**Kick-off: 35 mm target scope housing**

Our compound target archers need a scope housing: the round housing on the end of the sight bar that they aim through, with an aiming dot, a cant indicator and room for a lens. We expect to sell 1,500 a year.

**Fits**
- The sight's rod is #10-32 UNF and enters from the left or the right. It brings a 9.5 mm lock nut and a washer of up to 12.7 mm.
- Lenses are 35 mm in diameter, with an edge of 2.0 ± 0.05 mm. Archers change them by hand at the range, and some shoot without one. Neither may upset the aim.

**Use**
- The eye is about 0.75 m away, behind a peep in the string. The housing must be easy to centre in the peep.
- Clear round view of at least 28 mm, crossed only by what the archer needs to see while aiming.
- Dot bright in daylight, with no battery. Dot and visible support no wider than 1.5 mm; dot within 0.5 mm of the view's axis.
- Cant readable without looking away from the dot, and trimmable by at least 1° each way.

**Limits**
- 56 mm wide, 60 mm high and 40 mm deep.
- 55 g with lens, without rod.
- A 50 N knock from outside on the housing; a 2 N touch on the dot.
- Rain, sun and 20,000 shots without anything working loose.
- House red, in a finish that doesn't chip.

**Money**
Factory cost of $45 or less, and no more than $6,000 for tooling.

**Means**
We have CNC mills and lathes, saws, a press, a laser cutter, small-tube benders and an assembly bench. Regular suppliers do injection moulding, die casting, sheet metal, springs, plating, anodising, painting, printing, optics, rubber and fasteners.

The designer's answer:

## What the archer and the bow ask for

Four things must share one axis: the outline centred in the peep, the view, the dot and the lens. The lens comes out often, so neither the dot nor its fixing may depend on it. The loads are small: 50 N on the outside and 2 N on the dot. The dot is the harder case, because whatever carries it must be thin.

## Three rings on one tube

The housing is a tube, the body, with a shade in its front and a retainer in its back. The dot's ring sits between them, against a 1 mm step in the body. One housing in a single piece would save screws, but the level has to cross the bore, and a closed tube gives no way to fit it as a finished unit.

The retainer clamps both the dot's ring and the lens. A separate threaded ring for each needs about 5 mm more thread, which takes the depth from 35 to 40 mm, the whole allowance.

## Metal and process at 1,500 a year

Moulds or dies for the ring-shaped pieces would overrun $6,000, and die castings don't take a bright anodised red. Stainless would weigh 2.9 times as much as aluminium, far past 55 g. So the rings are 6061-T6, turned, and milled where they aren't round. Body, shade and retainer start as tube, which leaves little metal to bore out. The body and retainer are anodised red; the shade, level holder and dot's ring are dark.

Machining sets some shapes. The mounting ears are what remains of a turned band. Screw holes go right through, which suits taps, and the retainer has a relief behind its thread.

## Getting hold of the rod

Each side of the body has an ear with a flat 23.65 mm from the axis. A #10-32 hole runs from there to the 18.5 mm bore radius, giving 5.15 mm of thread. The shade's side tabs are flattened to 23.6 mm, so a 12.7 mm washer passes over them. Both ears are tapped through. The shade's sleeve is notched behind them, so a rod run in too far doesn't push on it.

## What the eye lines up

The shade's mouth is 35 mm across, and its bore narrows to 32.5 mm at the dot's ring. That taper is about 4° a side, so the far edge stays in full view when the eye is a few degrees off. A white film ring, 43.2 mm outside and 1.55 mm wide, gives a sharp circle to centre in the peep. Five notches in the sleeve's end show the body's red step.

## The level inside the view

A vial hung under the tube would fit: 22 + 7 + 2.2 mm of cradle + 2.84 mm of screw head, with 25.1 mm above the axis, makes 59 mm. But its bubble would sit at least 25 mm below the dot. Through the bore it sits 13.8 mm below, in the same view.

The 7 mm vial is glued into both arms of a milled holder. The holder's seat is an arc about the scope's axis and slides round the shade's bottom tab. A slot lets it turn 1.5° each way. One cap screw clamps holder and tab to the body.

A 50 N upward knock on one end tries to turn the holder with 50 × 17.6 = 880 N·mm. At an estimated 1,000 N of screw force and a friction of 0.15, the seat alone resists 0.15 × 1,000 × 24 = 3,600 N·mm.

## A dot that lights itself

A dot printed on the lens would vanish with the lens. Instead, a 0.25 mm fluorescent fibre collects daylight in three turns, 2π × 17.4 × 3 = 328 mm, round the dot's ring. Windows in the top and bottom of the body light it. The fibre then runs up a thin tube, the pin, and ends in a 1 mm flare on the axis. Both bends in the pin are 5.5 mm in radius, so the fibre's skin strains by 0.125 / 5.5 = 2.3%.

The pin is 0.7 mm stainless tube with a 0.15 mm wall. Standing alone from its post, it would see 2 N × 11.7 mm / 0.030 mm³ = 780 MPa, too much even for hard-drawn tube at about 650 MPa. A 1 mm tube would hold, but it covers 40% more of the target, and glue alone would set its height. So the ring has a blade behind the pin, as wide as the pin and therefore hidden by it. That leaves about 4.6 mm of pin free: 2 × 4.6 / 0.030 = 310 MPa. The blade, 0.7 × 2.75 mm, sees 2 × 9.3 / 0.225 = 83 MPa in bending at its root. The dot sits 8.4 mm in front of the blade's middle, so a sideways touch also twists it, with about 45 MPa of shear.

## Lens in, lens out

If the retainer pressed straight on the lens, the dot's ring would be loose without one. Here the retainer's nose stops on the ring itself, lens or no lens. That stop leaves 0.8 mm for a 1 mm O-ring, which presses the lens with 20% squeeze; lens edges of 1.95 to 2.05 mm change this to 15 to 25%. The lens comes away with the retainer, so it can be wiped clear of the pin.

With the retainer off, a #2-56 set screw through the right ear enters a notch in the ring. It keeps the pin upright and the ring against one side of its seat.

## What we buy

We buy the vial, fibre, lens, O-ring, washer and screws. The screws are stainless. Nylon patches lock them against the shock of the shot.

## Order of assembly

1. Glue the vial into its holder and check it.
2. Slide the level over the body's tongue from the front. The shade follows; its sleeve is open at the bottom to pass the vial. Fit the three button screws, the washer and cap screw, then the white ring.
3. Glue the pin to its ring, thread and flare the fibre, wind it, glue its tail and stretch the O-ring over the lip.
4. Put this ring in from the back and run in the set screw. It goes in before the retainer, whose drag could turn the ring.
5. Lay the lens in the retainer and screw it home.

## Check against the brief

- **Size:** met, 50.2 × 54.1 × 35.0 mm over the screw heads and white ring.
- **Mass:** met, 47 g with lens.
- **Rod:** met on both sides, with 5.15 mm of thread.
- **View:** met, 32.5 mm at the narrowest, crossed only by the dot, its support and the vial.
- **Dot and support:** met. The dot is 1 mm; the blade is 0.7 mm and widens to 1.1 mm at the vial's upper edge. The wider post below that lies behind the vial, which already blocks the clear view there.
- **Dot within 0.5 mm of the axis:** to be tested. It is drawn on the axis; the ring's play is 0.05 mm, and the pin's bending adds to that.
- **Brightness without a battery:** no battery; brightness to be tested.
- **Centring in the peep:** to be tested with archers.
- **Cant:** trim met, 1.5° each way; the bubble is in the view, about 1° below the dot at the eye. Reading it while aiming is to be tested.
- **Lens change by hand, or no lens:** the retainer needs no tool; holding the aim is to be tested.
- **50 N knock:** to be tested. The holder bends at about 80 MPa.
- **2 N touch:** to be tested, since glue holds the pin sideways to its blade.
- **Weather and 20,000 shots:** to be tested, above all the retainer without a lens, which only hand tightness holds. If it turns, its thread needs a lock.
- **Red finish:** anodising on body and retainer has no paint film to chip; its match to house red and its fading in the sun are to be checked on samples.
- **$45 and $6,000:** not costed; both need quotes before release. Turning from tube and avoiding dies serve both.

These weak spots stay open. The fibre is thin, which costs brightness; if it proves too dim, it must be thicker, with easier bends. It lies behind open windows, and the unused rod hole is open too; if rain or dirt harms the fibre, they need covers. A damaged pin is replaced together with its ring. With cord (±0.08 mm), lens (±0.05 mm) and recess (±0.02 mm) all at their limits, I estimate the O-ring's squeeze at 5 to 32%; if the lens rattles at 5%, the cord needs a closer tolerance. The shade takes several set-ups and is slow to make, which its price must show.

design.py (build123d, millimetres) builds the pieces and their assembly, and ends with product, the parts list, where each made piece names the folder of its shop programs. Its other words: bodies: what moves as one, the first standing still; joins: how the copies of a body hold; joints: a tree, each at 0 in the pose drawn; after: joints that move first; holds_by: the pair that keeps a setting, or hand, or load; flexible: thin and springy; stops: copies that meet at the end of a range; order: each copy with the way it comes from, and how far; show: about six seconds of the product at work; stands: false if it is held, hung or bolted down; mounted: what a wall, door or bench holds; comes_out: pulls right out; part_of: the larger machine; in_place: wound, tied or threaded where it sits; yearly: how many are made in a year; spec: the ratings, loads, sizes and flows of such a product.

FILE: design.py
"""Target archery scope, 35 mm, with a fibre pin and a bubble level. Its axis is Y, from the archer toward the target."""
from math import acos, asin, cos, degrees, radians, sin, sqrt, tan

from build123d import *


# Threads
SCREW_D, SCREW_PITCH, SCREW_CLEAR = 2.84, 0.635, 3.25  # #4-40 UNC
MOUNT_D, MOUNT_PITCH = 4.83, 0.794  # #10-32 UNF for the sight's rod
SET_D, SET_PITCH = 2.18, 0.454  # #2-56 UNC of the set screw
THREAD_D, THREAD_PITCH = 38, 0.75  # M38 x 0.75 of the retainer
EDGE = 0.3

# Shade; its face is the datum for depths in shade and body
MOUTH_R, THROAT_R, MOUTH_Y = 17.5, 16.25, 2.2
RIM_R, RIM_BEVEL, RIM_STEP = 19.5, 0.4, 1.8
FLANGE_R, FLANGE_LIP, FLANGE_Y = 21.85, 0.5, 3.5
LOBES, LOBE_R, LOBE_BLEND_R, LOBE_FOOT = 4, 24, 12, 30
LOBE_NOSE_R = ((FLANGE_Y - FLANGE_LIP) ** 2 / (LOBE_R - FLANGE_R) + LOBE_R - FLANGE_R) / 2
TAB_R, TAB_W, TAB_END, TAB_CORNER = 22.05, 14, 11, 3
BUTTON_Y, BUTTON_ANGLES, LEVEL_Y = 6.2, (0, 90, 180), 8.3
SCREWS = [(angle, BUTTON_Y) for angle in BUTTON_ANGLES] + [(270, LEVEL_Y)]
TAB_FLAT, TAB_FLAT_Y = 23.6, 3.3  # flats seat the button heads and clear the rod's washer
SLEEVE_R, SLEEVE_END = 18.4, 18.9
NOTCHES, NOTCH_PITCH, NOTCH_W, NOTCH_L, NOTCH_CORNER = 5, 45, 5, 6, 1.5
RING_R, RING_W, RING_T = 21.6, 1.55, 0.2  # the ring that the archer centres in the peep

# Level
VIAL_D, VIAL_Z, VIAL_BORE = 7, -13.8, 6.2
LINE_GAP, LINE_W, BUBBLE_L, BUBBLE_D = 12, 0.2, 7.5, 5.6
TRIM, TRIM_ROOM = 1.5, 0.6  # degrees each way, and the room that the vial needs for it
CUT_TOP, LEDGE_Z = VIAL_Z + VIAL_D / 2 + TRIM_ROOM, -17.4
HOLDER_W, HOLDER_T, HOLDER_R, HOLDER_CORNER = 38, 9, 26.2, 1
VIAL_L, VIAL_PLUG, VIAL_SEAT = HOLDER_W, 3.5, 7.1  # the vial's ends lie in one bore through both arms
ARM_X, ARM_TOP, ARM_R = 17.6, -11.3, 21.8
HUMP_X, HUMP_R, HUMP_BLEND = 16.3, 8.5, 2.5
SCALLOP_X, SCALLOP_Z, SCALLOP_R = 16.7, -27.1, 7
BEVEL_Z, BEVEL_R, BEVEL_ANGLE = -23.9, 65, 30
TRIM_RUN = 2 * HOLDER_R * sin(radians(TRIM))
SLOT_L, SLOT_W = SCREW_D + TRIM_RUN, 2.95  # its ends stop the trim
WASHER_D, WASHER_BORE, WASHER_T, WASHER_SEAT = 5.3, 2.9, 0.4, 5.5  # narrow #4 washer, sunk in a flat seat

# Body
BORE_R, SPIGOT_R = 18.5, 22
BAND_R, EAR_R, EAR_Y, EAR_ANGLE, EAR_CORNER = LOBE_R + 0.5, 23.8, TAB_END + 0.2, 30, 4  # the ears are cut from a turned band
WAIST_R, BARREL_R, EAR_END, BODY_END = 20.1, 20, 23.3, 29.5
HOLLOWS, HOLLOW_W, HOLLOW_FOOT = 2, 6, 25  # the spigot is lightened between the upper tabs
MOUNT_X, MOUNT_Y, MOUNT_W = 23.65, 16.5, 9.5  # flat for the rod's #10-32 lock nut, with room for a 15 mm ring spanner
STEP_Y, STEP_END, SEAT_R = SLEEVE_END + 0.1, 20, 18.6
CUT_Y, CUT_W, TONGUE_W = LEVEL_Y + HOLDER_T / 2 + 0.4, VIAL_D + 2 * TRIM_ROOM, 19.5
WINDOW_Y, WINDOW_W, WINDOW_Z = 22.8, 2.5, 12.5
SET_Y, SET_ANGLE = STEP_END + 1.2, -20  # the set screw that keeps the pin in place while the lens is out

# Pin carrier; depths run from its front face
CARRIER_R, CARRIER_T, CARRIER_EDGE = 18.55, 4.6, 0.2
LIP_R, CARRIER_L = 16.65, 5.3  # the O-ring is stretched over this lip, which leaves a thin dark rim beyond the red spots
GROOVE_R, GROOVE_Y, GROOVE_W = 17.25, 1.8, 2
KEY_R, KEY_W, KEY_CORNER = 18.05, 2.4, 0.5  # notch for the set screw's tip
BLADE_TOP, BLADE_ROOT, BLADE_CONE_R, BLADE_CONE = -0.3, 3.5, 5, 118  # a blade as wide as the pin backs it
POST_TOP, CHANNEL_W = -11.7, 1

# Pin, of hard-drawn 22 gauge tube, and fibre
PIN_D, PIN_WALL, FLARE_D = 0.7, 0.15, 1
FIBRE_D, FIBRE_TURNS, FIBRE_PITCH = 0.25, 3, 0.48
PIN_Y, PIN_BEND_R, PIN_END = GROOVE_Y + 0.4, 22 * FIBRE_D, 1.2  # both bends are easy enough for acrylic
PIN_BACK, COIL_R = PIN_Y + PIN_D / 2, GROOVE_R + FIBRE_D / 2 + 0.01
FOOT_LEAD = degrees(asin(PIN_BEND_R / (COIL_R - PIN_BEND_R)))  # the pin's foot turns this much past square to meet the coil
FOOT_Z = -(COIL_R - PIN_BEND_R) * cos(radians(FOOT_LEAD))

# Lens and retainer; the retainer's nose seats on the carrier, with or without a lens, and so sets the O-ring's squeeze
LENS_R, LENS_EDGE, LENS_CLEAR_R, LENS_HOLLOW_R, LENS_CROWN_R = 17.5, 2, 16.6, 150, 130  # 0.6 dioptre
ORING_BORE, ORING_CORD, ORING_GAP = 33, 1, 0.8
RECESS_R, RECESS_L = LENS_R + 0.075, ORING_GAP + LENS_EDGE  # seat for a 35 mm lens
LEAD_R, LEAD_L = 18.1, 0.9  # leads the lens in and walls the O-ring
RETAINER_Y, RETAINER_L = STEP_END + CARRIER_T, 5.2
PILOT_L, RELIEF_R, RELIEF_W = 0.6, 18.45, 1.2
GRIP_R, GRIP_L, SHOULDER_R, NECK_R, BELL_R, BELL_L = 21.25, 5, 16.9, 17.5, 20.2, 2.7

# Screws: #4-40 x 3/16 button head and #4-40 x 5/16 socket cap
BUTTON_D, BUTTON_H, BUTTON_L, BUTTON_KEY = 5.4, 1.5, 4.76, 1.6
CAP_D, CAP_H, CAP_L, CAP_KEY, CAP_RIBS = 4.6, 2.84, 7.94, 2.4, 30
SET_L, SET_KEY = 4.76, 0.9  # #2-56 x 3/16
AXIS_Z = HOLDER_R + CAP_H


def across(y):
    """The plane square to the axis at depth y, as the archer sees it; its normal points at him."""
    return Plane.XZ.offset(-y)


def radial(r, angle):
    """The plane that faces outward at radius r, so many degrees from the right; its y runs along the axis."""
    out = Vector(cos(radians(angle)), 0, sin(radians(angle)))
    return Plane(out * r, x_dir=Vector(0, 1, 0).cross(out), z_dir=out)


def polar(r, angle):
    return Vector(r * cos(radians(angle)), r * sin(radians(angle)))


def meet(r, centre, radius):
    """Where a circle about the axis crosses another one, on that one's clockwise side."""
    d = centre.length
    turn = degrees(acos((r * r + d * d - radius * radius) / (2 * r * d)))
    return (centre * (r / d)).rotate(Axis.Z, -turn)


def ear_outline():
    """The waist with an ear on each side, whose flanks run tangent to it."""
    root = EAR_ANGLE + degrees(acos(WAIST_R / EAR_R))
    with BuildSketch() as outline:
        with BuildLine():
            flat = Line((MOUNT_X, 0), (MOUNT_X, MOUNT_W / 2))
            crown = RadiusArc(flat @ 1, polar(EAR_R, EAR_ANGLE), -EAR_R)
            flank = Line(crown @ 1, polar(WAIST_R, root))
            RadiusArc(flank @ 1, (0, WAIST_R), -WAIST_R)
            mirror(about=Plane.YZ)
            mirror(about=Plane.XZ)
        make_face()
        fillet([v for v in outline.vertices() if abs(abs(v.Y) - (crown @ 1).Y) < 0.01], EAR_CORNER)
    return outline.sketch


def holder_outline(blend=HUMP_BLEND):
    """The cradle: a seat on the bottom lobe, two ledges and two arms."""
    scallop, hump = Vector(SCALLOP_X, SCALLOP_Z), Vector(HUMP_X, LEDGE_Z - HUMP_R)
    side = HOLDER_W / 2
    foot = Vector(side, SCALLOP_Z + sqrt(SCALLOP_R**2 - (side - SCALLOP_X) ** 2))
    heel, seat = meet(HOLDER_R, scallop, SCALLOP_R), meet(LOBE_R, hump, HUMP_R)
    with BuildSketch() as outline:
        with BuildLine():
            RadiusArc((0, -LOBE_R), seat, -LOBE_R)
            RadiusArc(seat, (HUMP_X, LEDGE_Z), HUMP_R)
            ledge = Polyline((HUMP_X, LEDGE_Z), (ARM_X, LEDGE_Z), (ARM_X, -sqrt(ARM_R**2 - ARM_X**2)))
            arm = RadiusArc(ledge @ 1, (sqrt(ARM_R**2 - ARM_TOP**2), ARM_TOP), -ARM_R)
            Polyline(arm @ 1, (side, ARM_TOP), foot)
            RadiusArc(foot, heel, -SCALLOP_R)
            RadiusArc(heel, (0, -HOLDER_R), HOLDER_R)
            mirror(about=Plane.YZ)
        make_face()
        for corner, radius in ((foot, HOLDER_CORNER), (heel, HOLDER_CORNER), (seat, blend)):
            fillet([v for v in outline.vertices() if (Vector(abs(v.X), v.Y) - corner).length < 0.01], radius)
    return outline.sketch


def carrier_opening():
    """The carrier's bore, with the post that follows the pin's foot and the blade that rises from it."""
    flare = THROAT_R - COIL_R + PIN_BEND_R
    shoulder = PIN_BEND_R - sqrt(flare**2 - (FOOT_Z - POST_TOP) ** 2)
    root = POST_TOP + sqrt(BLADE_ROOT**2 - (BLADE_ROOT + PIN_D / 2 - shoulder) ** 2)
    with BuildSketch() as opening:
        with BuildLine():
            blade = Polyline((0, BLADE_TOP), (PIN_D / 2, BLADE_TOP), (PIN_D / 2, root))
            RadiusArc(blade @ 1, (shoulder, POST_TOP), -BLADE_ROOT)
            post = RadiusArc((shoulder, POST_TOP), polar(THROAT_R, FOOT_LEAD - 90), -flare)
            RadiusArc(post @ 1, (0, THROAT_R), -THROAT_R)
            mirror(about=Plane.YZ)
        make_face()
    return opening.sketch


def channel_path():
    """The middle of the channel whose inner wall and floor locate the pin's foot."""
    aside = (CHANNEL_W - PIN_D) / 2
    with BuildLine() as path:
        bend = JernArc((-aside, FOOT_Z), (0, -1), PIN_BEND_R + aside, 90 + FOOT_LEAD)
        Line(bend @ 1, bend @ 1 + (bend % 1) * PIN_END)
    return path.wire()


def make_shade():
    hollow = CenterArc((0, 0), FLANGE_R + LOBE_BLEND_R, LOBE_FOOT, 360 / LOBES - 2 * LOBE_FOOT)
    with BuildPart() as shade:
        with BuildSketch(Plane.XY):
            with BuildLine():
                face = Polyline((MOUTH_R, MOUTH_Y), (RIM_R, RIM_STEP), (RIM_R, RIM_BEVEL), (RIM_R + RIM_BEVEL, 0), (FLANGE_R, 0), (FLANGE_R, FLANGE_LIP))
                RadiusArc(face @ 1, (LOBE_R, FLANGE_Y), -LOBE_NOSE_R)
                Polyline((LOBE_R, FLANGE_Y), (LOBE_R, TAB_END), (TAB_R, TAB_END), (TAB_R, FLANGE_Y), (SLEEVE_R, FLANGE_Y),
                         (SLEEVE_R, SLEEVE_END - EDGE), (SLEEVE_R - EDGE, SLEEVE_END), (THROAT_R, SLEEVE_END), face @ 0)
            make_face()
        revolve(axis=Axis.Y)

        # Hollows leave four lobes, which run back as tabs, each with a hole for a screw
        with BuildSketch(across(TAB_END)):
            with PolarLocations(0, LOBES):
                SlotArc(hollow, 2 * LOBE_BLEND_R)
        extrude(amount=TAB_END, mode=Mode.SUBTRACT)
        with BuildSketch(across(TAB_END)):
            Circle(LOBE_R + 1)
            Circle(TAB_R - 1, mode=Mode.SUBTRACT)
            with PolarLocations(LOBE_R, LOBES):
                Rectangle(TAB_W, TAB_W, mode=Mode.SUBTRACT)
        extrude(amount=TAB_END - FLANGE_Y, mode=Mode.SUBTRACT)
        fillet([e for e in shade.edges().filter_by(GeomType.LINE) if abs(e.center().Y - TAB_END) < 0.01], TAB_CORNER)
        with Locations(*[radial(LOBE_R, angle) * Pos(0, y) for angle, y in SCREWS]):
            Hole(SCREW_CLEAR / 2, LOBE_R - TAB_R + 1)
        with Locations(*[radial(TAB_FLAT, angle) * Pos(0, TAB_FLAT_Y) for angle in BUTTON_ANGLES]):
            Box(TAB_W, TAB_END, 1, align=(Align.CENTER, Align.MIN, Align.MIN), mode=Mode.SUBTRACT)

        # Notches in the sleeve's end; its bottom is open, so that it slides over the finished level
        for k in range(NOTCHES):
            with BuildSketch(radial(BORE_R, k * NOTCH_PITCH)):
                with Locations((0, SLEEVE_END)):
                    RectangleRounded(NOTCH_W, 2 * NOTCH_L, NOTCH_CORNER)
            extrude(amount=-NOTCH_W, mode=Mode.SUBTRACT)
        with BuildSketch(across(SLEEVE_END)):
            Circle(BORE_R)
            split(bisect_by=Plane.ZX.offset(CUT_TOP), keep=Keep.BOTTOM)
        extrude(amount=SLEEVE_END - FLANGE_Y, mode=Mode.SUBTRACT)
    return shade.part


def make_body():
    hollow = CenterArc((0, 0), BARREL_R + HOLLOW_W / 2, HOLLOW_FOOT, 360 / LOBES - 2 * HOLLOW_FOOT)
    with BuildPart() as body:
        with BuildSketch(Plane.XY):
            Polygon((BORE_R + EDGE, FLANGE_Y), (SPIGOT_R - EDGE, FLANGE_Y), (SPIGOT_R, FLANGE_Y + EDGE), (SPIGOT_R, EAR_Y), (BAND_R, EAR_Y),
                    (BAND_R, EAR_END), (BARREL_R, EAR_END), (BARREL_R, BODY_END - EDGE), (BARREL_R - EDGE, BODY_END), (THREAD_D / 2, BODY_END),
                    (THREAD_D / 2, RETAINER_Y), (SEAT_R, RETAINER_Y), (SEAT_R, STEP_END), (THROAT_R, STEP_END), (THROAT_R, STEP_Y),
                    (BORE_R, STEP_Y), (BORE_R, FLANGE_Y + EDGE), align=None)
        revolve(axis=Axis.Y)
        with BuildSketch(across(EAR_END)):
            Circle(BAND_R + 1)
            add(EAR_OUTLINE, mode=Mode.SUBTRACT)
        extrude(amount=EAR_END - TAB_END, mode=Mode.SUBTRACT)
        with BuildSketch(across(EAR_Y)):
            with PolarLocations(0, HOLLOWS, 0, HOLLOWS * 360 / LOBES):
                SlotArc(hollow, HOLLOW_W)
        extrude(amount=EAR_Y, mode=Mode.SUBTRACT)

        # Slot for the vial, over a tongue for the cap screw, and the two windows that light the fibre
        with BuildSketch(across(CUT_Y)):
            with Locations((0, CUT_TOP)):
                Rectangle(2 * LOBE_R, LOBE_R, align=(Align.CENTER, Align.MAX))
            with Locations((0, CUT_TOP - CUT_W)):
                Rectangle(TONGUE_W, LOBE_R, align=(Align.CENTER, Align.MAX), mode=Mode.SUBTRACT)
        extrude(amount=CUT_Y, mode=Mode.SUBTRACT)
        with Locations(*[radial(WINDOW_Z, angle) * Pos(0, WINDOW_Y) for angle in (90, 270)]):
            Box(2 * BAND_R, WINDOW_W, BARREL_R, align=(Align.CENTER, Align.CENTER, Align.MIN), mode=Mode.SUBTRACT)

        # Tapped holes for the screws, the rod and the set screw
        with Locations(*[radial(SPIGOT_R, angle) * Pos(0, y) for angle, y in SCREWS]):
            Hole(SCREW_D / 2, SPIGOT_R - THROAT_R)
        with Locations(*[radial(MOUNT_X, angle) * Pos(0, MOUNT_Y) for angle in (0, 180)]):
            Hole(MOUNT_D / 2, MOUNT_X - THROAT_R)
        with Locations(radial(BAND_R, SET_ANGLE) * Pos(0, SET_Y)):
            Hole(SET_D / 2, BAND_R - THROAT_R)
    return body.part


def make_sighting_ring():
    with BuildPart() as ring:
        with BuildSketch(across(0)):
            Circle(RING_R)
            Circle(RING_R - RING_W, mode=Mode.SUBTRACT)
        extrude(amount=RING_T)
    return ring.part


def make_level_holder():
    with BuildPart() as holder:
        with BuildSketch(across(HOLDER_T / 2)):
            add(HOLDER_OUTLINE)
        extrude(amount=HOLDER_T)
        with BuildSketch(Plane.YZ):
            with Locations((-HOLDER_T / 2, BEVEL_Z)):
                Polygon((0, 0), (0, -HOLDER_T), (HOLDER_T * tan(radians(BEVEL_ANGLE)), -HOLDER_T), align=None)
        revolve(axis=Axis((0, 0, BEVEL_Z + BEVEL_R), (0, 1, 0)), mode=Mode.SUBTRACT)

        # The vial's bore, the cap screw's slot and the washer's seat
        with Locations(Plane.YZ * Pos(0, VIAL_Z)):
            Hole(VIAL_SEAT / 2)
        with BuildSketch(Plane.XY):
            SlotOverall(SLOT_L, SLOT_W)
        extrude(amount=-HOLDER_R, mode=Mode.SUBTRACT)
        with BuildSketch(Plane.XY.offset(-HOLDER_R)):
            SlotCenterToCenter(TRIM_RUN, WASHER_SEAT)
        extrude(amount=WASHER_T, mode=Mode.SUBTRACT)
    return holder.part


def make_pin_carrier():
    cone_y = CARRIER_L - BLADE_CONE_R / tan(radians(BLADE_CONE / 2))
    with BuildPart() as carrier:
        with BuildSketch(Plane.XY):
            Polygon((0, 0), (CARRIER_R - CARRIER_EDGE, 0), (CARRIER_R, CARRIER_EDGE), (CARRIER_R, GROOVE_Y), (GROOVE_R, GROOVE_Y),
                    (GROOVE_R, GROOVE_Y + GROOVE_W), (CARRIER_R, GROOVE_Y + GROOVE_W), (CARRIER_R, CARRIER_T), (LIP_R, CARRIER_T),
                    (LIP_R, CARRIER_L), (BLADE_CONE_R, CARRIER_L), (0, cone_y), align=None)
        revolve(axis=Axis.Y)
        with BuildSketch(across(CARRIER_L)):
            add(CARRIER_OPENING)
        extrude(amount=CARRIER_L, mode=Mode.SUBTRACT)

        # The pin's bed along the blade and through the post, and the notch for the set screw
        with BuildSketch(Plane.YZ):
            with Locations((PIN_BACK, -PIN_BEND_R)):
                Rectangle(PIN_BACK, -PIN_BEND_R - POST_TOP, align=(Align.MAX, Align.MAX))
            with Locations((PIN_Y - PIN_BEND_R, -PIN_BEND_R)):
                Circle(PIN_BEND_R + PIN_D / 2)
            split(bisect_by=Plane.ZX.offset(POST_TOP))
        extrude(amount=BLADE_ROOT, both=True, mode=Mode.SUBTRACT)
        with BuildSketch(across(PIN_BACK)):
            SlotArc(CHANNEL_PATH, CHANNEL_W)
        extrude(amount=PIN_BACK, mode=Mode.SUBTRACT)
        with BuildSketch(across(GROOVE_Y)):
            with PolarLocations(KEY_R + KEY_W / 2, 1, SET_ANGLE):
                RectangleRounded(KEY_W, KEY_W, KEY_CORNER)
        extrude(amount=GROOVE_Y, mode=Mode.SUBTRACT)
    return carrier.part


def pin_path():
    """From the dot along the axis, round the bend, down the stem and round the foot to the coil."""
    stem = FilletPolyline((0, -PIN_BEND_R - PIN_END, 0), (0, 0, 0), (0, 0, FOOT_Z), radius=PIN_BEND_R)
    return TangentArc(stem @ 1, radial(COIL_R, FOOT_LEAD - 90).origin, tangent=(0, 0, -1))


def make_pin():
    with BuildPart() as pin:
        with BuildLine():
            foot = pin_path()
            Line(foot @ 1, foot @ 1 + (foot % 1) * PIN_END)
        with BuildSketch(across(-PIN_BEND_R - PIN_END)):
            Circle(PIN_D / 2)
            Circle(PIN_D / 2 - PIN_WALL, mode=Mode.SUBTRACT)
        sweep()
    return pin.part


def make_fibre():
    tip, coil = across(-PIN_BEND_R - PIN_END), Plane((0, 0, 0), x_dir=radial(0, FOOT_LEAD - 90).z_dir, z_dir=(0, 1, 0))
    with BuildPart() as fibre:
        with BuildLine():
            pin_path()
            add(coil * Edge.make_helix(FIBRE_PITCH, FIBRE_TURNS * FIBRE_PITCH, COIL_R, lefthand=True))
        with BuildSketch(tip):
            Circle(FIBRE_D / 2)
        sweep()
        with Locations(tip):
            Sphere(FLARE_D / 2, arc_size1=0, align=(Align.CENTER, Align.CENTER, Align.MIN))
    return fibre.part


def make_lens():
    hollow, crown = (r - sqrt(r * r - LENS_CLEAR_R**2) for r in (LENS_HOLLOW_R, LENS_CROWN_R))
    with BuildPart() as lens:
        with BuildSketch(Plane.XY):
            with BuildLine():
                rim = Polyline((LENS_CLEAR_R, 0), (LENS_R, 0), (LENS_R, LENS_EDGE), (LENS_CLEAR_R, LENS_EDGE))
                TangentArc((0, hollow), rim @ 0, tangent=(1, 0))
                TangentArc((0, LENS_EDGE + crown), rim @ 1, tangent=(1, 0))
                Line((0, hollow), (0, LENS_EDGE + crown))
            make_face()
        revolve(axis=Axis.Y)
    return lens.part


def make_o_ring():
    # Drawn at its free size; on the lip it is stretched by 1%
    with BuildPart() as ring:
        Torus((ORING_BORE + ORING_CORD) / 2, ORING_CORD / 2)
    return ring.part


def make_retainer():
    # The rim is knurled on the lathe and drawn plain
    crest, neck, end = THREAD_D / 2, RETAINER_L - RELIEF_W, RETAINER_L + GRIP_L
    with BuildPart() as retainer:
        with BuildSketch(Plane.XY):
            Polygon((LEAD_R, 0), (RELIEF_R, 0), (RELIEF_R, PILOT_L), (crest, PILOT_L + crest - RELIEF_R), (crest, neck), (RELIEF_R, neck),
                    (RELIEF_R, RETAINER_L), (GRIP_R - EDGE, RETAINER_L), (GRIP_R, RETAINER_L + EDGE), (GRIP_R, end - EDGE), (GRIP_R - EDGE, end),
                    (BELL_R, end), (BELL_R, end - BELL_L), (NECK_R, RETAINER_L), (SHOULDER_R, RECESS_L), (RECESS_R, RECESS_L), (RECESS_R, LEAD_L), align=None)
        revolve(axis=Axis.Y)
    return retainer.part


def make_vial():
    with BuildPart() as vial:
        Cylinder(VIAL_D / 2, VIAL_L)
        fillet(vial.edges().filter_by(GeomType.CIRCLE), EDGE)
        with Locations((0, 0, VIAL_L / 2)):
            Hole(VIAL_BORE / 2, VIAL_L - VIAL_PLUG)
        with Locations((0, 0, -LINE_GAP / 2), (0, 0, LINE_GAP / 2)):
            add(VIAL_LINE, mode=Mode.SUBTRACT)
    return vial.part


def make_vial_cap():
    with BuildPart() as cap:
        Cylinder(VIAL_BORE / 2, VIAL_PLUG, align=(Align.CENTER, Align.CENTER, Align.MAX))
    return cap.part


def make_vial_line():
    # A line printed on the bought vial, drawn as a ring
    with BuildPart() as line:
        Cylinder(VIAL_D / 2, LINE_W)
        Cylinder(VIAL_D / 2 - LINE_W, LINE_W, mode=Mode.SUBTRACT)
    return line.part

def make_spirit():
    # The vial's dyed filling, drawn only behind the bubble's path
    with BuildPart() as spirit:
        Cylinder(VIAL_BORE / 2, VIAL_L - 2 * VIAL_PLUG)
        Cylinder(BUBBLE_D / 2 + 0.05, VIAL_L, mode=Mode.SUBTRACT)
        split(bisect_by=Plane.ZX)
    return spirit.part


def make_bubble():
    # The air in the vial, drawn as a solid
    with BuildPart() as bubble:
        Cylinder(BUBBLE_D / 2, BUBBLE_L)
        fillet(bubble.edges().filter_by(GeomType.CIRCLE), BUBBLE_D / 2 - 0.1)
    return bubble.part


def make_button_screw():
    with BuildPart() as screw:
        with BuildSketch(Plane.XZ):
            with BuildLine():
                shank = Polyline((0.7 * BUTTON_KEY, BUTTON_H), (0, BUTTON_H), (0, -BUTTON_L), (SCREW_D / 2 - EDGE, -BUTTON_L), (SCREW_D / 2, EDGE - BUTTON_L),
                                 (SCREW_D / 2, 0), (BUTTON_D / 2, 0), (BUTTON_D / 2, EDGE))
                RadiusArc(shank @ 0, shank @ 1, 0.6 * BUTTON_D)
            make_face()
        revolve()
        with BuildSketch(Plane.XY.offset(BUTTON_H)):
            RegularPolygon(BUTTON_KEY / 2, 6, major_radius=False)
        extrude(amount=-0.7 * BUTTON_H, mode=Mode.SUBTRACT)
    return screw.part


def make_cap_screw():
    with BuildPart() as screw:
        Cylinder(CAP_D / 2, CAP_H, align=(Align.CENTER, Align.CENTER, Align.MIN))
        fillet(screw.edges().sort_by(Axis.Z)[-1], EDGE)
        fillet(screw.edges().sort_by(Axis.Z)[0], EDGE / 2)
        with BuildSketch(Plane.XY.offset(CAP_H)):
            with PolarLocations(CAP_D / 2, CAP_RIBS):
                RegularPolygon(0.12, 4)
        extrude(amount=2 * EDGE - CAP_H, mode=Mode.SUBTRACT)
        with BuildSketch(Plane.XY.offset(CAP_H)):
            RegularPolygon(CAP_KEY / 2, 6, major_radius=False)
        extrude(amount=-CAP_H / 2, mode=Mode.SUBTRACT)
        Cylinder(SCREW_D / 2, CAP_L, align=(Align.CENTER, Align.CENTER, Align.MAX))
        chamfer(screw.edges().sort_by(Axis.Z)[0], EDGE)
    return screw.part


def make_washer():
    with BuildPart() as washer:
        Cylinder(WASHER_D / 2, WASHER_T, align=(Align.CENTER, Align.CENTER, Align.MAX))
        Hole(WASHER_BORE / 2)
    return washer.part


def make_set_screw():
    with BuildPart() as screw:
        Cylinder(SET_D / 2, SET_L, align=(Align.CENTER, Align.CENTER, Align.MIN))
        chamfer(screw.edges().filter_by(GeomType.CIRCLE), EDGE)
        with BuildSketch(Plane.XY.offset(SET_L)):
            RegularPolygon(SET_KEY / 2, 6, major_radius=False)
        extrude(amount=-SET_L / 3, mode=Mode.SUBTRACT)
    return screw.part


EAR_OUTLINE, HOLDER_OUTLINE, CARRIER_OPENING, CHANNEL_PATH = ear_outline(), holder_outline(), carrier_opening(), channel_path()
VIAL_LINE = make_vial_line()

if __name__ == "__main__":
    scope = Pos(0, 0, AXIS_Z)
    level = scope * Pos(0, LEVEL_Y, VIAL_Z) * Rot(0, 90, 0)
    clamp = scope * radial(HOLDER_R, 270).location * Pos(0, LEVEL_Y)
    button = make_button_screw()
    assembly = Compound(children=[
        scope * make_body(),  # Body-1
        scope * make_shade(),  # Shade-1
        scope * make_sighting_ring(),  # Sighting ring-1
        *[scope * radial(TAB_FLAT, angle).location * Pos(0, BUTTON_Y) * button for angle in BUTTON_ANGLES],  # Button screw
        scope * Pos(0, LEVEL_Y, 0) * make_level_holder(),  # Level holder-1
        clamp * make_washer(),  # Washer-1
        clamp * make_cap_screw(),  # Cap screw-1
        level * make_vial(),  # Vial-1
        level * Pos(0, 0, VIAL_L / 2) * make_vial_cap(),  # Vial cap-1
        *[level * Pos(0, 0, side * LINE_GAP / 2) * VIAL_LINE for side in (-1, 1)],  # Vial line
        level * make_spirit(),  # Spirit-1
        level * make_bubble(),  # Bubble-1
        scope * Pos(0, STEP_END, 0) * make_pin_carrier(),  # Pin carrier-1
        scope * Pos(0, STEP_END + PIN_Y, 0) * make_pin(),  # Pin-1
        scope * Pos(0, STEP_END + PIN_Y, 0) * make_fibre(),  # Fibre-1
        scope * radial(KEY_R, SET_ANGLE).location * Pos(0, SET_Y) * make_set_screw(),  # Set screw-1
        scope * Pos(0, RETAINER_Y + ORING_GAP / 2, 0) * Rot(90, 0, 0) * make_o_ring(),  # O-ring-1
        scope * Pos(0, RETAINER_Y + ORING_GAP, 0) * make_lens(),  # Lens-1
        scope * Pos(0, RETAINER_Y, 0) * make_retainer(),  # Retainer-1
    ])

ALUMINIUM, STAINLESS, VIAL = "aluminium 6061-T6", "stainless steel 304", f"level vial {VIAL_D} x {VIAL_L}, green"
BUBBLE_RUN = VIAL_L / 2 - VIAL_PLUG - BUBBLE_L / 2


def thread(male, d, pitch, start, end):
    return {"male": male, "d": d, "pitch": pitch, "from": list(start), "to": list(end)}


product = {
    "name": "Target archery scope, 35 mm",
    "yearly": 1500,
    "pieces": {
        "Body": {"folder": "body", "material": ALUMINIUM, "finish": "#e02020 anodised aluminium",
                 "threads": [thread(False, THREAD_D, THREAD_PITCH, (0, BODY_END, 0), (0, RETAINER_Y, 0))]},
        "Shade": {"folder": "shade", "material": ALUMINIUM, "finish": "#3c4242 anodised aluminium"},
        "Sighting ring": {"folder": "sighting_ring", "material": "PET", "finish": "white plastic"},
        "Level holder": {"folder": "level_holder", "material": ALUMINIUM, "finish": "#343838 anodised aluminium"},
        "Pin carrier": {"folder": "pin_carrier", "material": ALUMINIUM, "finish": "#3c4242 anodised aluminium"},
        "Pin": {"folder": "pin", "material": STAINLESS, "finish": "blackened steel"},
        "Retainer": {"folder": "retainer", "material": ALUMINIUM, "finish": "#e02020 anodised aluminium",
                     "threads": [thread(True, THREAD_D, THREAD_PITCH, (0, PILOT_L, 0), (0, RETAINER_L - RELIEF_W, 0))]},
        "Button screw": {"bought": "button head socket screw #4-40 x 3/16, black stainless, nylon patch", "material": STAINLESS, "finish": "blackened steel",
                         "threads": [thread(True, SCREW_D, SCREW_PITCH, (0, 0, 0), (0, 0, -BUTTON_L))]},
        "Cap screw": {"bought": "socket cap screw #4-40 x 5/16, black stainless, nylon patch", "material": STAINLESS, "finish": "blackened steel",
                      "threads": [thread(True, SCREW_D, SCREW_PITCH, (0, 0, 0), (0, 0, -CAP_L))]},
        "Washer": {"bought": "narrow flat washer #4, NAS620C4L, black stainless", "material": STAINLESS, "finish": "blackened steel"},
        "Set screw": {"bought": "socket set screw #2-56 x 3/16, flat point, black stainless, nylon patch", "material": STAINLESS, "finish": "blackened steel",
                      "threads": [thread(True, SET_D, SET_PITCH, (0, 0, SET_L), (0, 0, 0))]},
        "Vial": {"bought": VIAL, "material": "acrylic", "finish": "#8cc63f clear"},
        "Vial cap": {"bought": VIAL, "material": "acrylic", "finish": "clear"},
        "Vial line": {"bought": VIAL, "material": "acrylic", "finish": "black plastic"},
        "Spirit": {"bought": VIAL, "material": "mineral spirit", "finish": "#86bc3c plastic"},
        "Bubble": {"bought": VIAL, "material": "air", "finish": "#d4d2a8 plastic"},
        "Fibre": {"bought": "fluorescent optical fibre 0.010 inch, green", "material": "acrylic", "finish": "#9cff6a plastic", "flexible": True},
        "O-ring": {"bought": f"ORING {ORING_BORE}x{ORING_CORD}", "material": "rubber EPDM"},
        "Lens": {"bought": "meniscus scope lens 35 mm, 0.6 dioptre, coated polycarbonate", "material": "PC", "finish": "clear"},
    },
    "bodies": {"frame": ["Body-1"], "clamp": ["Cap screw-1", "Washer-1"], "level": ["Level holder-1", "Vial-1", "Vial cap-1", "Vial line-1", "Vial line-2", "Spirit-1"],
               "bubble": ["Bubble-1"], "retainer": ["Retainer-1"]},
    "joins": [["Sighting ring-1", "Shade-1", "glue"],  # by the film's own adhesive
              ["Vial-1", "Level holder-1", "glue"],  # neutral silicone in the arms' bore
              ["Pin-1", "Pin carrier-1", "glue"],  # epoxy, in the channel and along the blade
              ["Fibre-1", "Pin carrier-1", "glue"]],  # wound in the groove; only its tail is glued
    "joints": [
        {"name": "clamp", "type": "screw", "on": "frame", "moves": "clamp", "at": [0, LEVEL_Y, CAP_H], "axis": [0, 0, -1],
         "pitch": SCREW_PITCH, "range": [0, 360 * CAP_L / SCREW_PITCH], "comes_out": True},
        {"name": "trim", "type": "hinge", "on": "frame", "moves": "level", "at": [0, LEVEL_Y, AXIS_Z], "axis": [0, 1, 0],
         "range": [-TRIM, TRIM], "after": {"clamp": 180}, "holds_by": ["Washer-1", "Level holder-1"]},
        {"name": "bubble", "type": "slide", "on": "level", "moves": "bubble", "at": [0, LEVEL_Y, AXIS_Z + VIAL_Z], "axis": [1, 0, 0],
         "range": [-BUBBLE_RUN, BUBBLE_RUN], "holds_by": "load"},
        {"name": "retainer", "type": "screw", "on": "frame", "moves": "retainer", "at": [0, BODY_END, AXIS_Z], "axis": [0, 1, 0],
         "pitch": THREAD_PITCH, "range": [0, 360 * RETAINER_L / THREAD_PITCH], "comes_out": True, "holds_by": ["Retainer-1", "Pin carrier-1"]},
    ],
    "stops": [{"joint": "retainer", "at": 0, "between": ["Retainer-1", "Pin carrier-1"]}],
    "order": [
        {"put": ["Body-1"]},
        {"group": "level", "steps": [{"put": ["Level holder-1"]},
                                     {"put": ["Vial-1", "Vial cap-1", "Vial line-1", "Vial line-2", "Spirit-1", "Bubble-1"], "from": [1, 0, 0], "travel": 45}]},
        {"put": ["@level"], "from": [0, -1, 0], "travel": 15},
        {"put": ["Shade-1"], "from": [0, -1, 0], "travel": 20},
        {"put": ["Button screw-1"], "from": [1, 0, 0], "travel": 8},
        {"put": ["Button screw-2"], "from": [0, 0, 1], "travel": 8},
        {"put": ["Button screw-3"], "from": [-1, 0, 0], "travel": 8},
        {"put": ["Washer-1"], "from": [0, 0, -1], "travel": 5},
        {"put": ["Cap screw-1"], "from": [0, 0, -1], "travel": 12},
        {"put": ["Sighting ring-1"], "from": [0, -1, 0], "travel": 5},
        {"group": "pin ring", "steps": [{"put": ["Pin carrier-1"]}, {"put": ["Pin-1"], "from": [0, -1, 0], "travel": 10},
                                        {"put": ["Fibre-1"], "in_place": "wound"},  # threaded up the pin and flared first
                                        {"put": ["O-ring-1"], "from": [0, 1, 0], "travel": 5}]},
        {"put": ["@pin ring"], "from": [0, 1, 0], "travel": 20},
        {"put": ["Set screw-1"], "from": list(radial(0, SET_ANGLE).z_dir), "travel": 8},  # keys the carrier before the retainer can turn it
        {"group": "lens cell", "steps": [{"put": ["Retainer-1"]}, {"put": ["Lens-1"], "from": [0, -1, 0], "travel": 8}]},
        {"put": ["@lens cell"], "from": [0, 1, 0], "travel": 10},
    ],
    "show": [{"move": {"clamp": 180}, "seconds": 0.7}, {"move": {"trim": -TRIM, "bubble": BUBBLE_RUN}, "seconds": 0.8},
             {"move": {"trim": TRIM, "bubble": -BUBBLE_RUN}, "seconds": 1.3}, {"move": {"trim": 0, "bubble": 0}, "seconds": 1}, {"move": {"clamp": 0}, "seconds": 0.7},
             {"move": {"bubble": LINE_GAP / 2}, "seconds": 0.7}, {"move": {"bubble": 0}, "seconds": 0.8}],
    "stands": False, "mounted": ["Body-1"], "part_of": "bow sight",
    "spec": {"size": [50, 35, 54], "grams": 47, "mates": [["Body-1", "#10-32"]],  # mass with the lens
             "loads": [{"on": "Shade-1", "newtons": 50, "way": [0, 0, -1]}, {"on": "Retainer-1", "newtons": 50, "way": [0, 0, -1]},
                       {"on": "Pin-1", "newtons": 2, "way": [1, 0, 0], "at": [0, STEP_END + PIN_Y - PIN_BEND_R - PIN_END, AXIS_Z]},
                       {"on": "Level holder-1", "newtons": 50, "way": [0, 0, 1], "at": [ARM_X, LEVEL_Y, AXIS_Z + SCALLOP_Z + SCALLOP_R]}]},
}
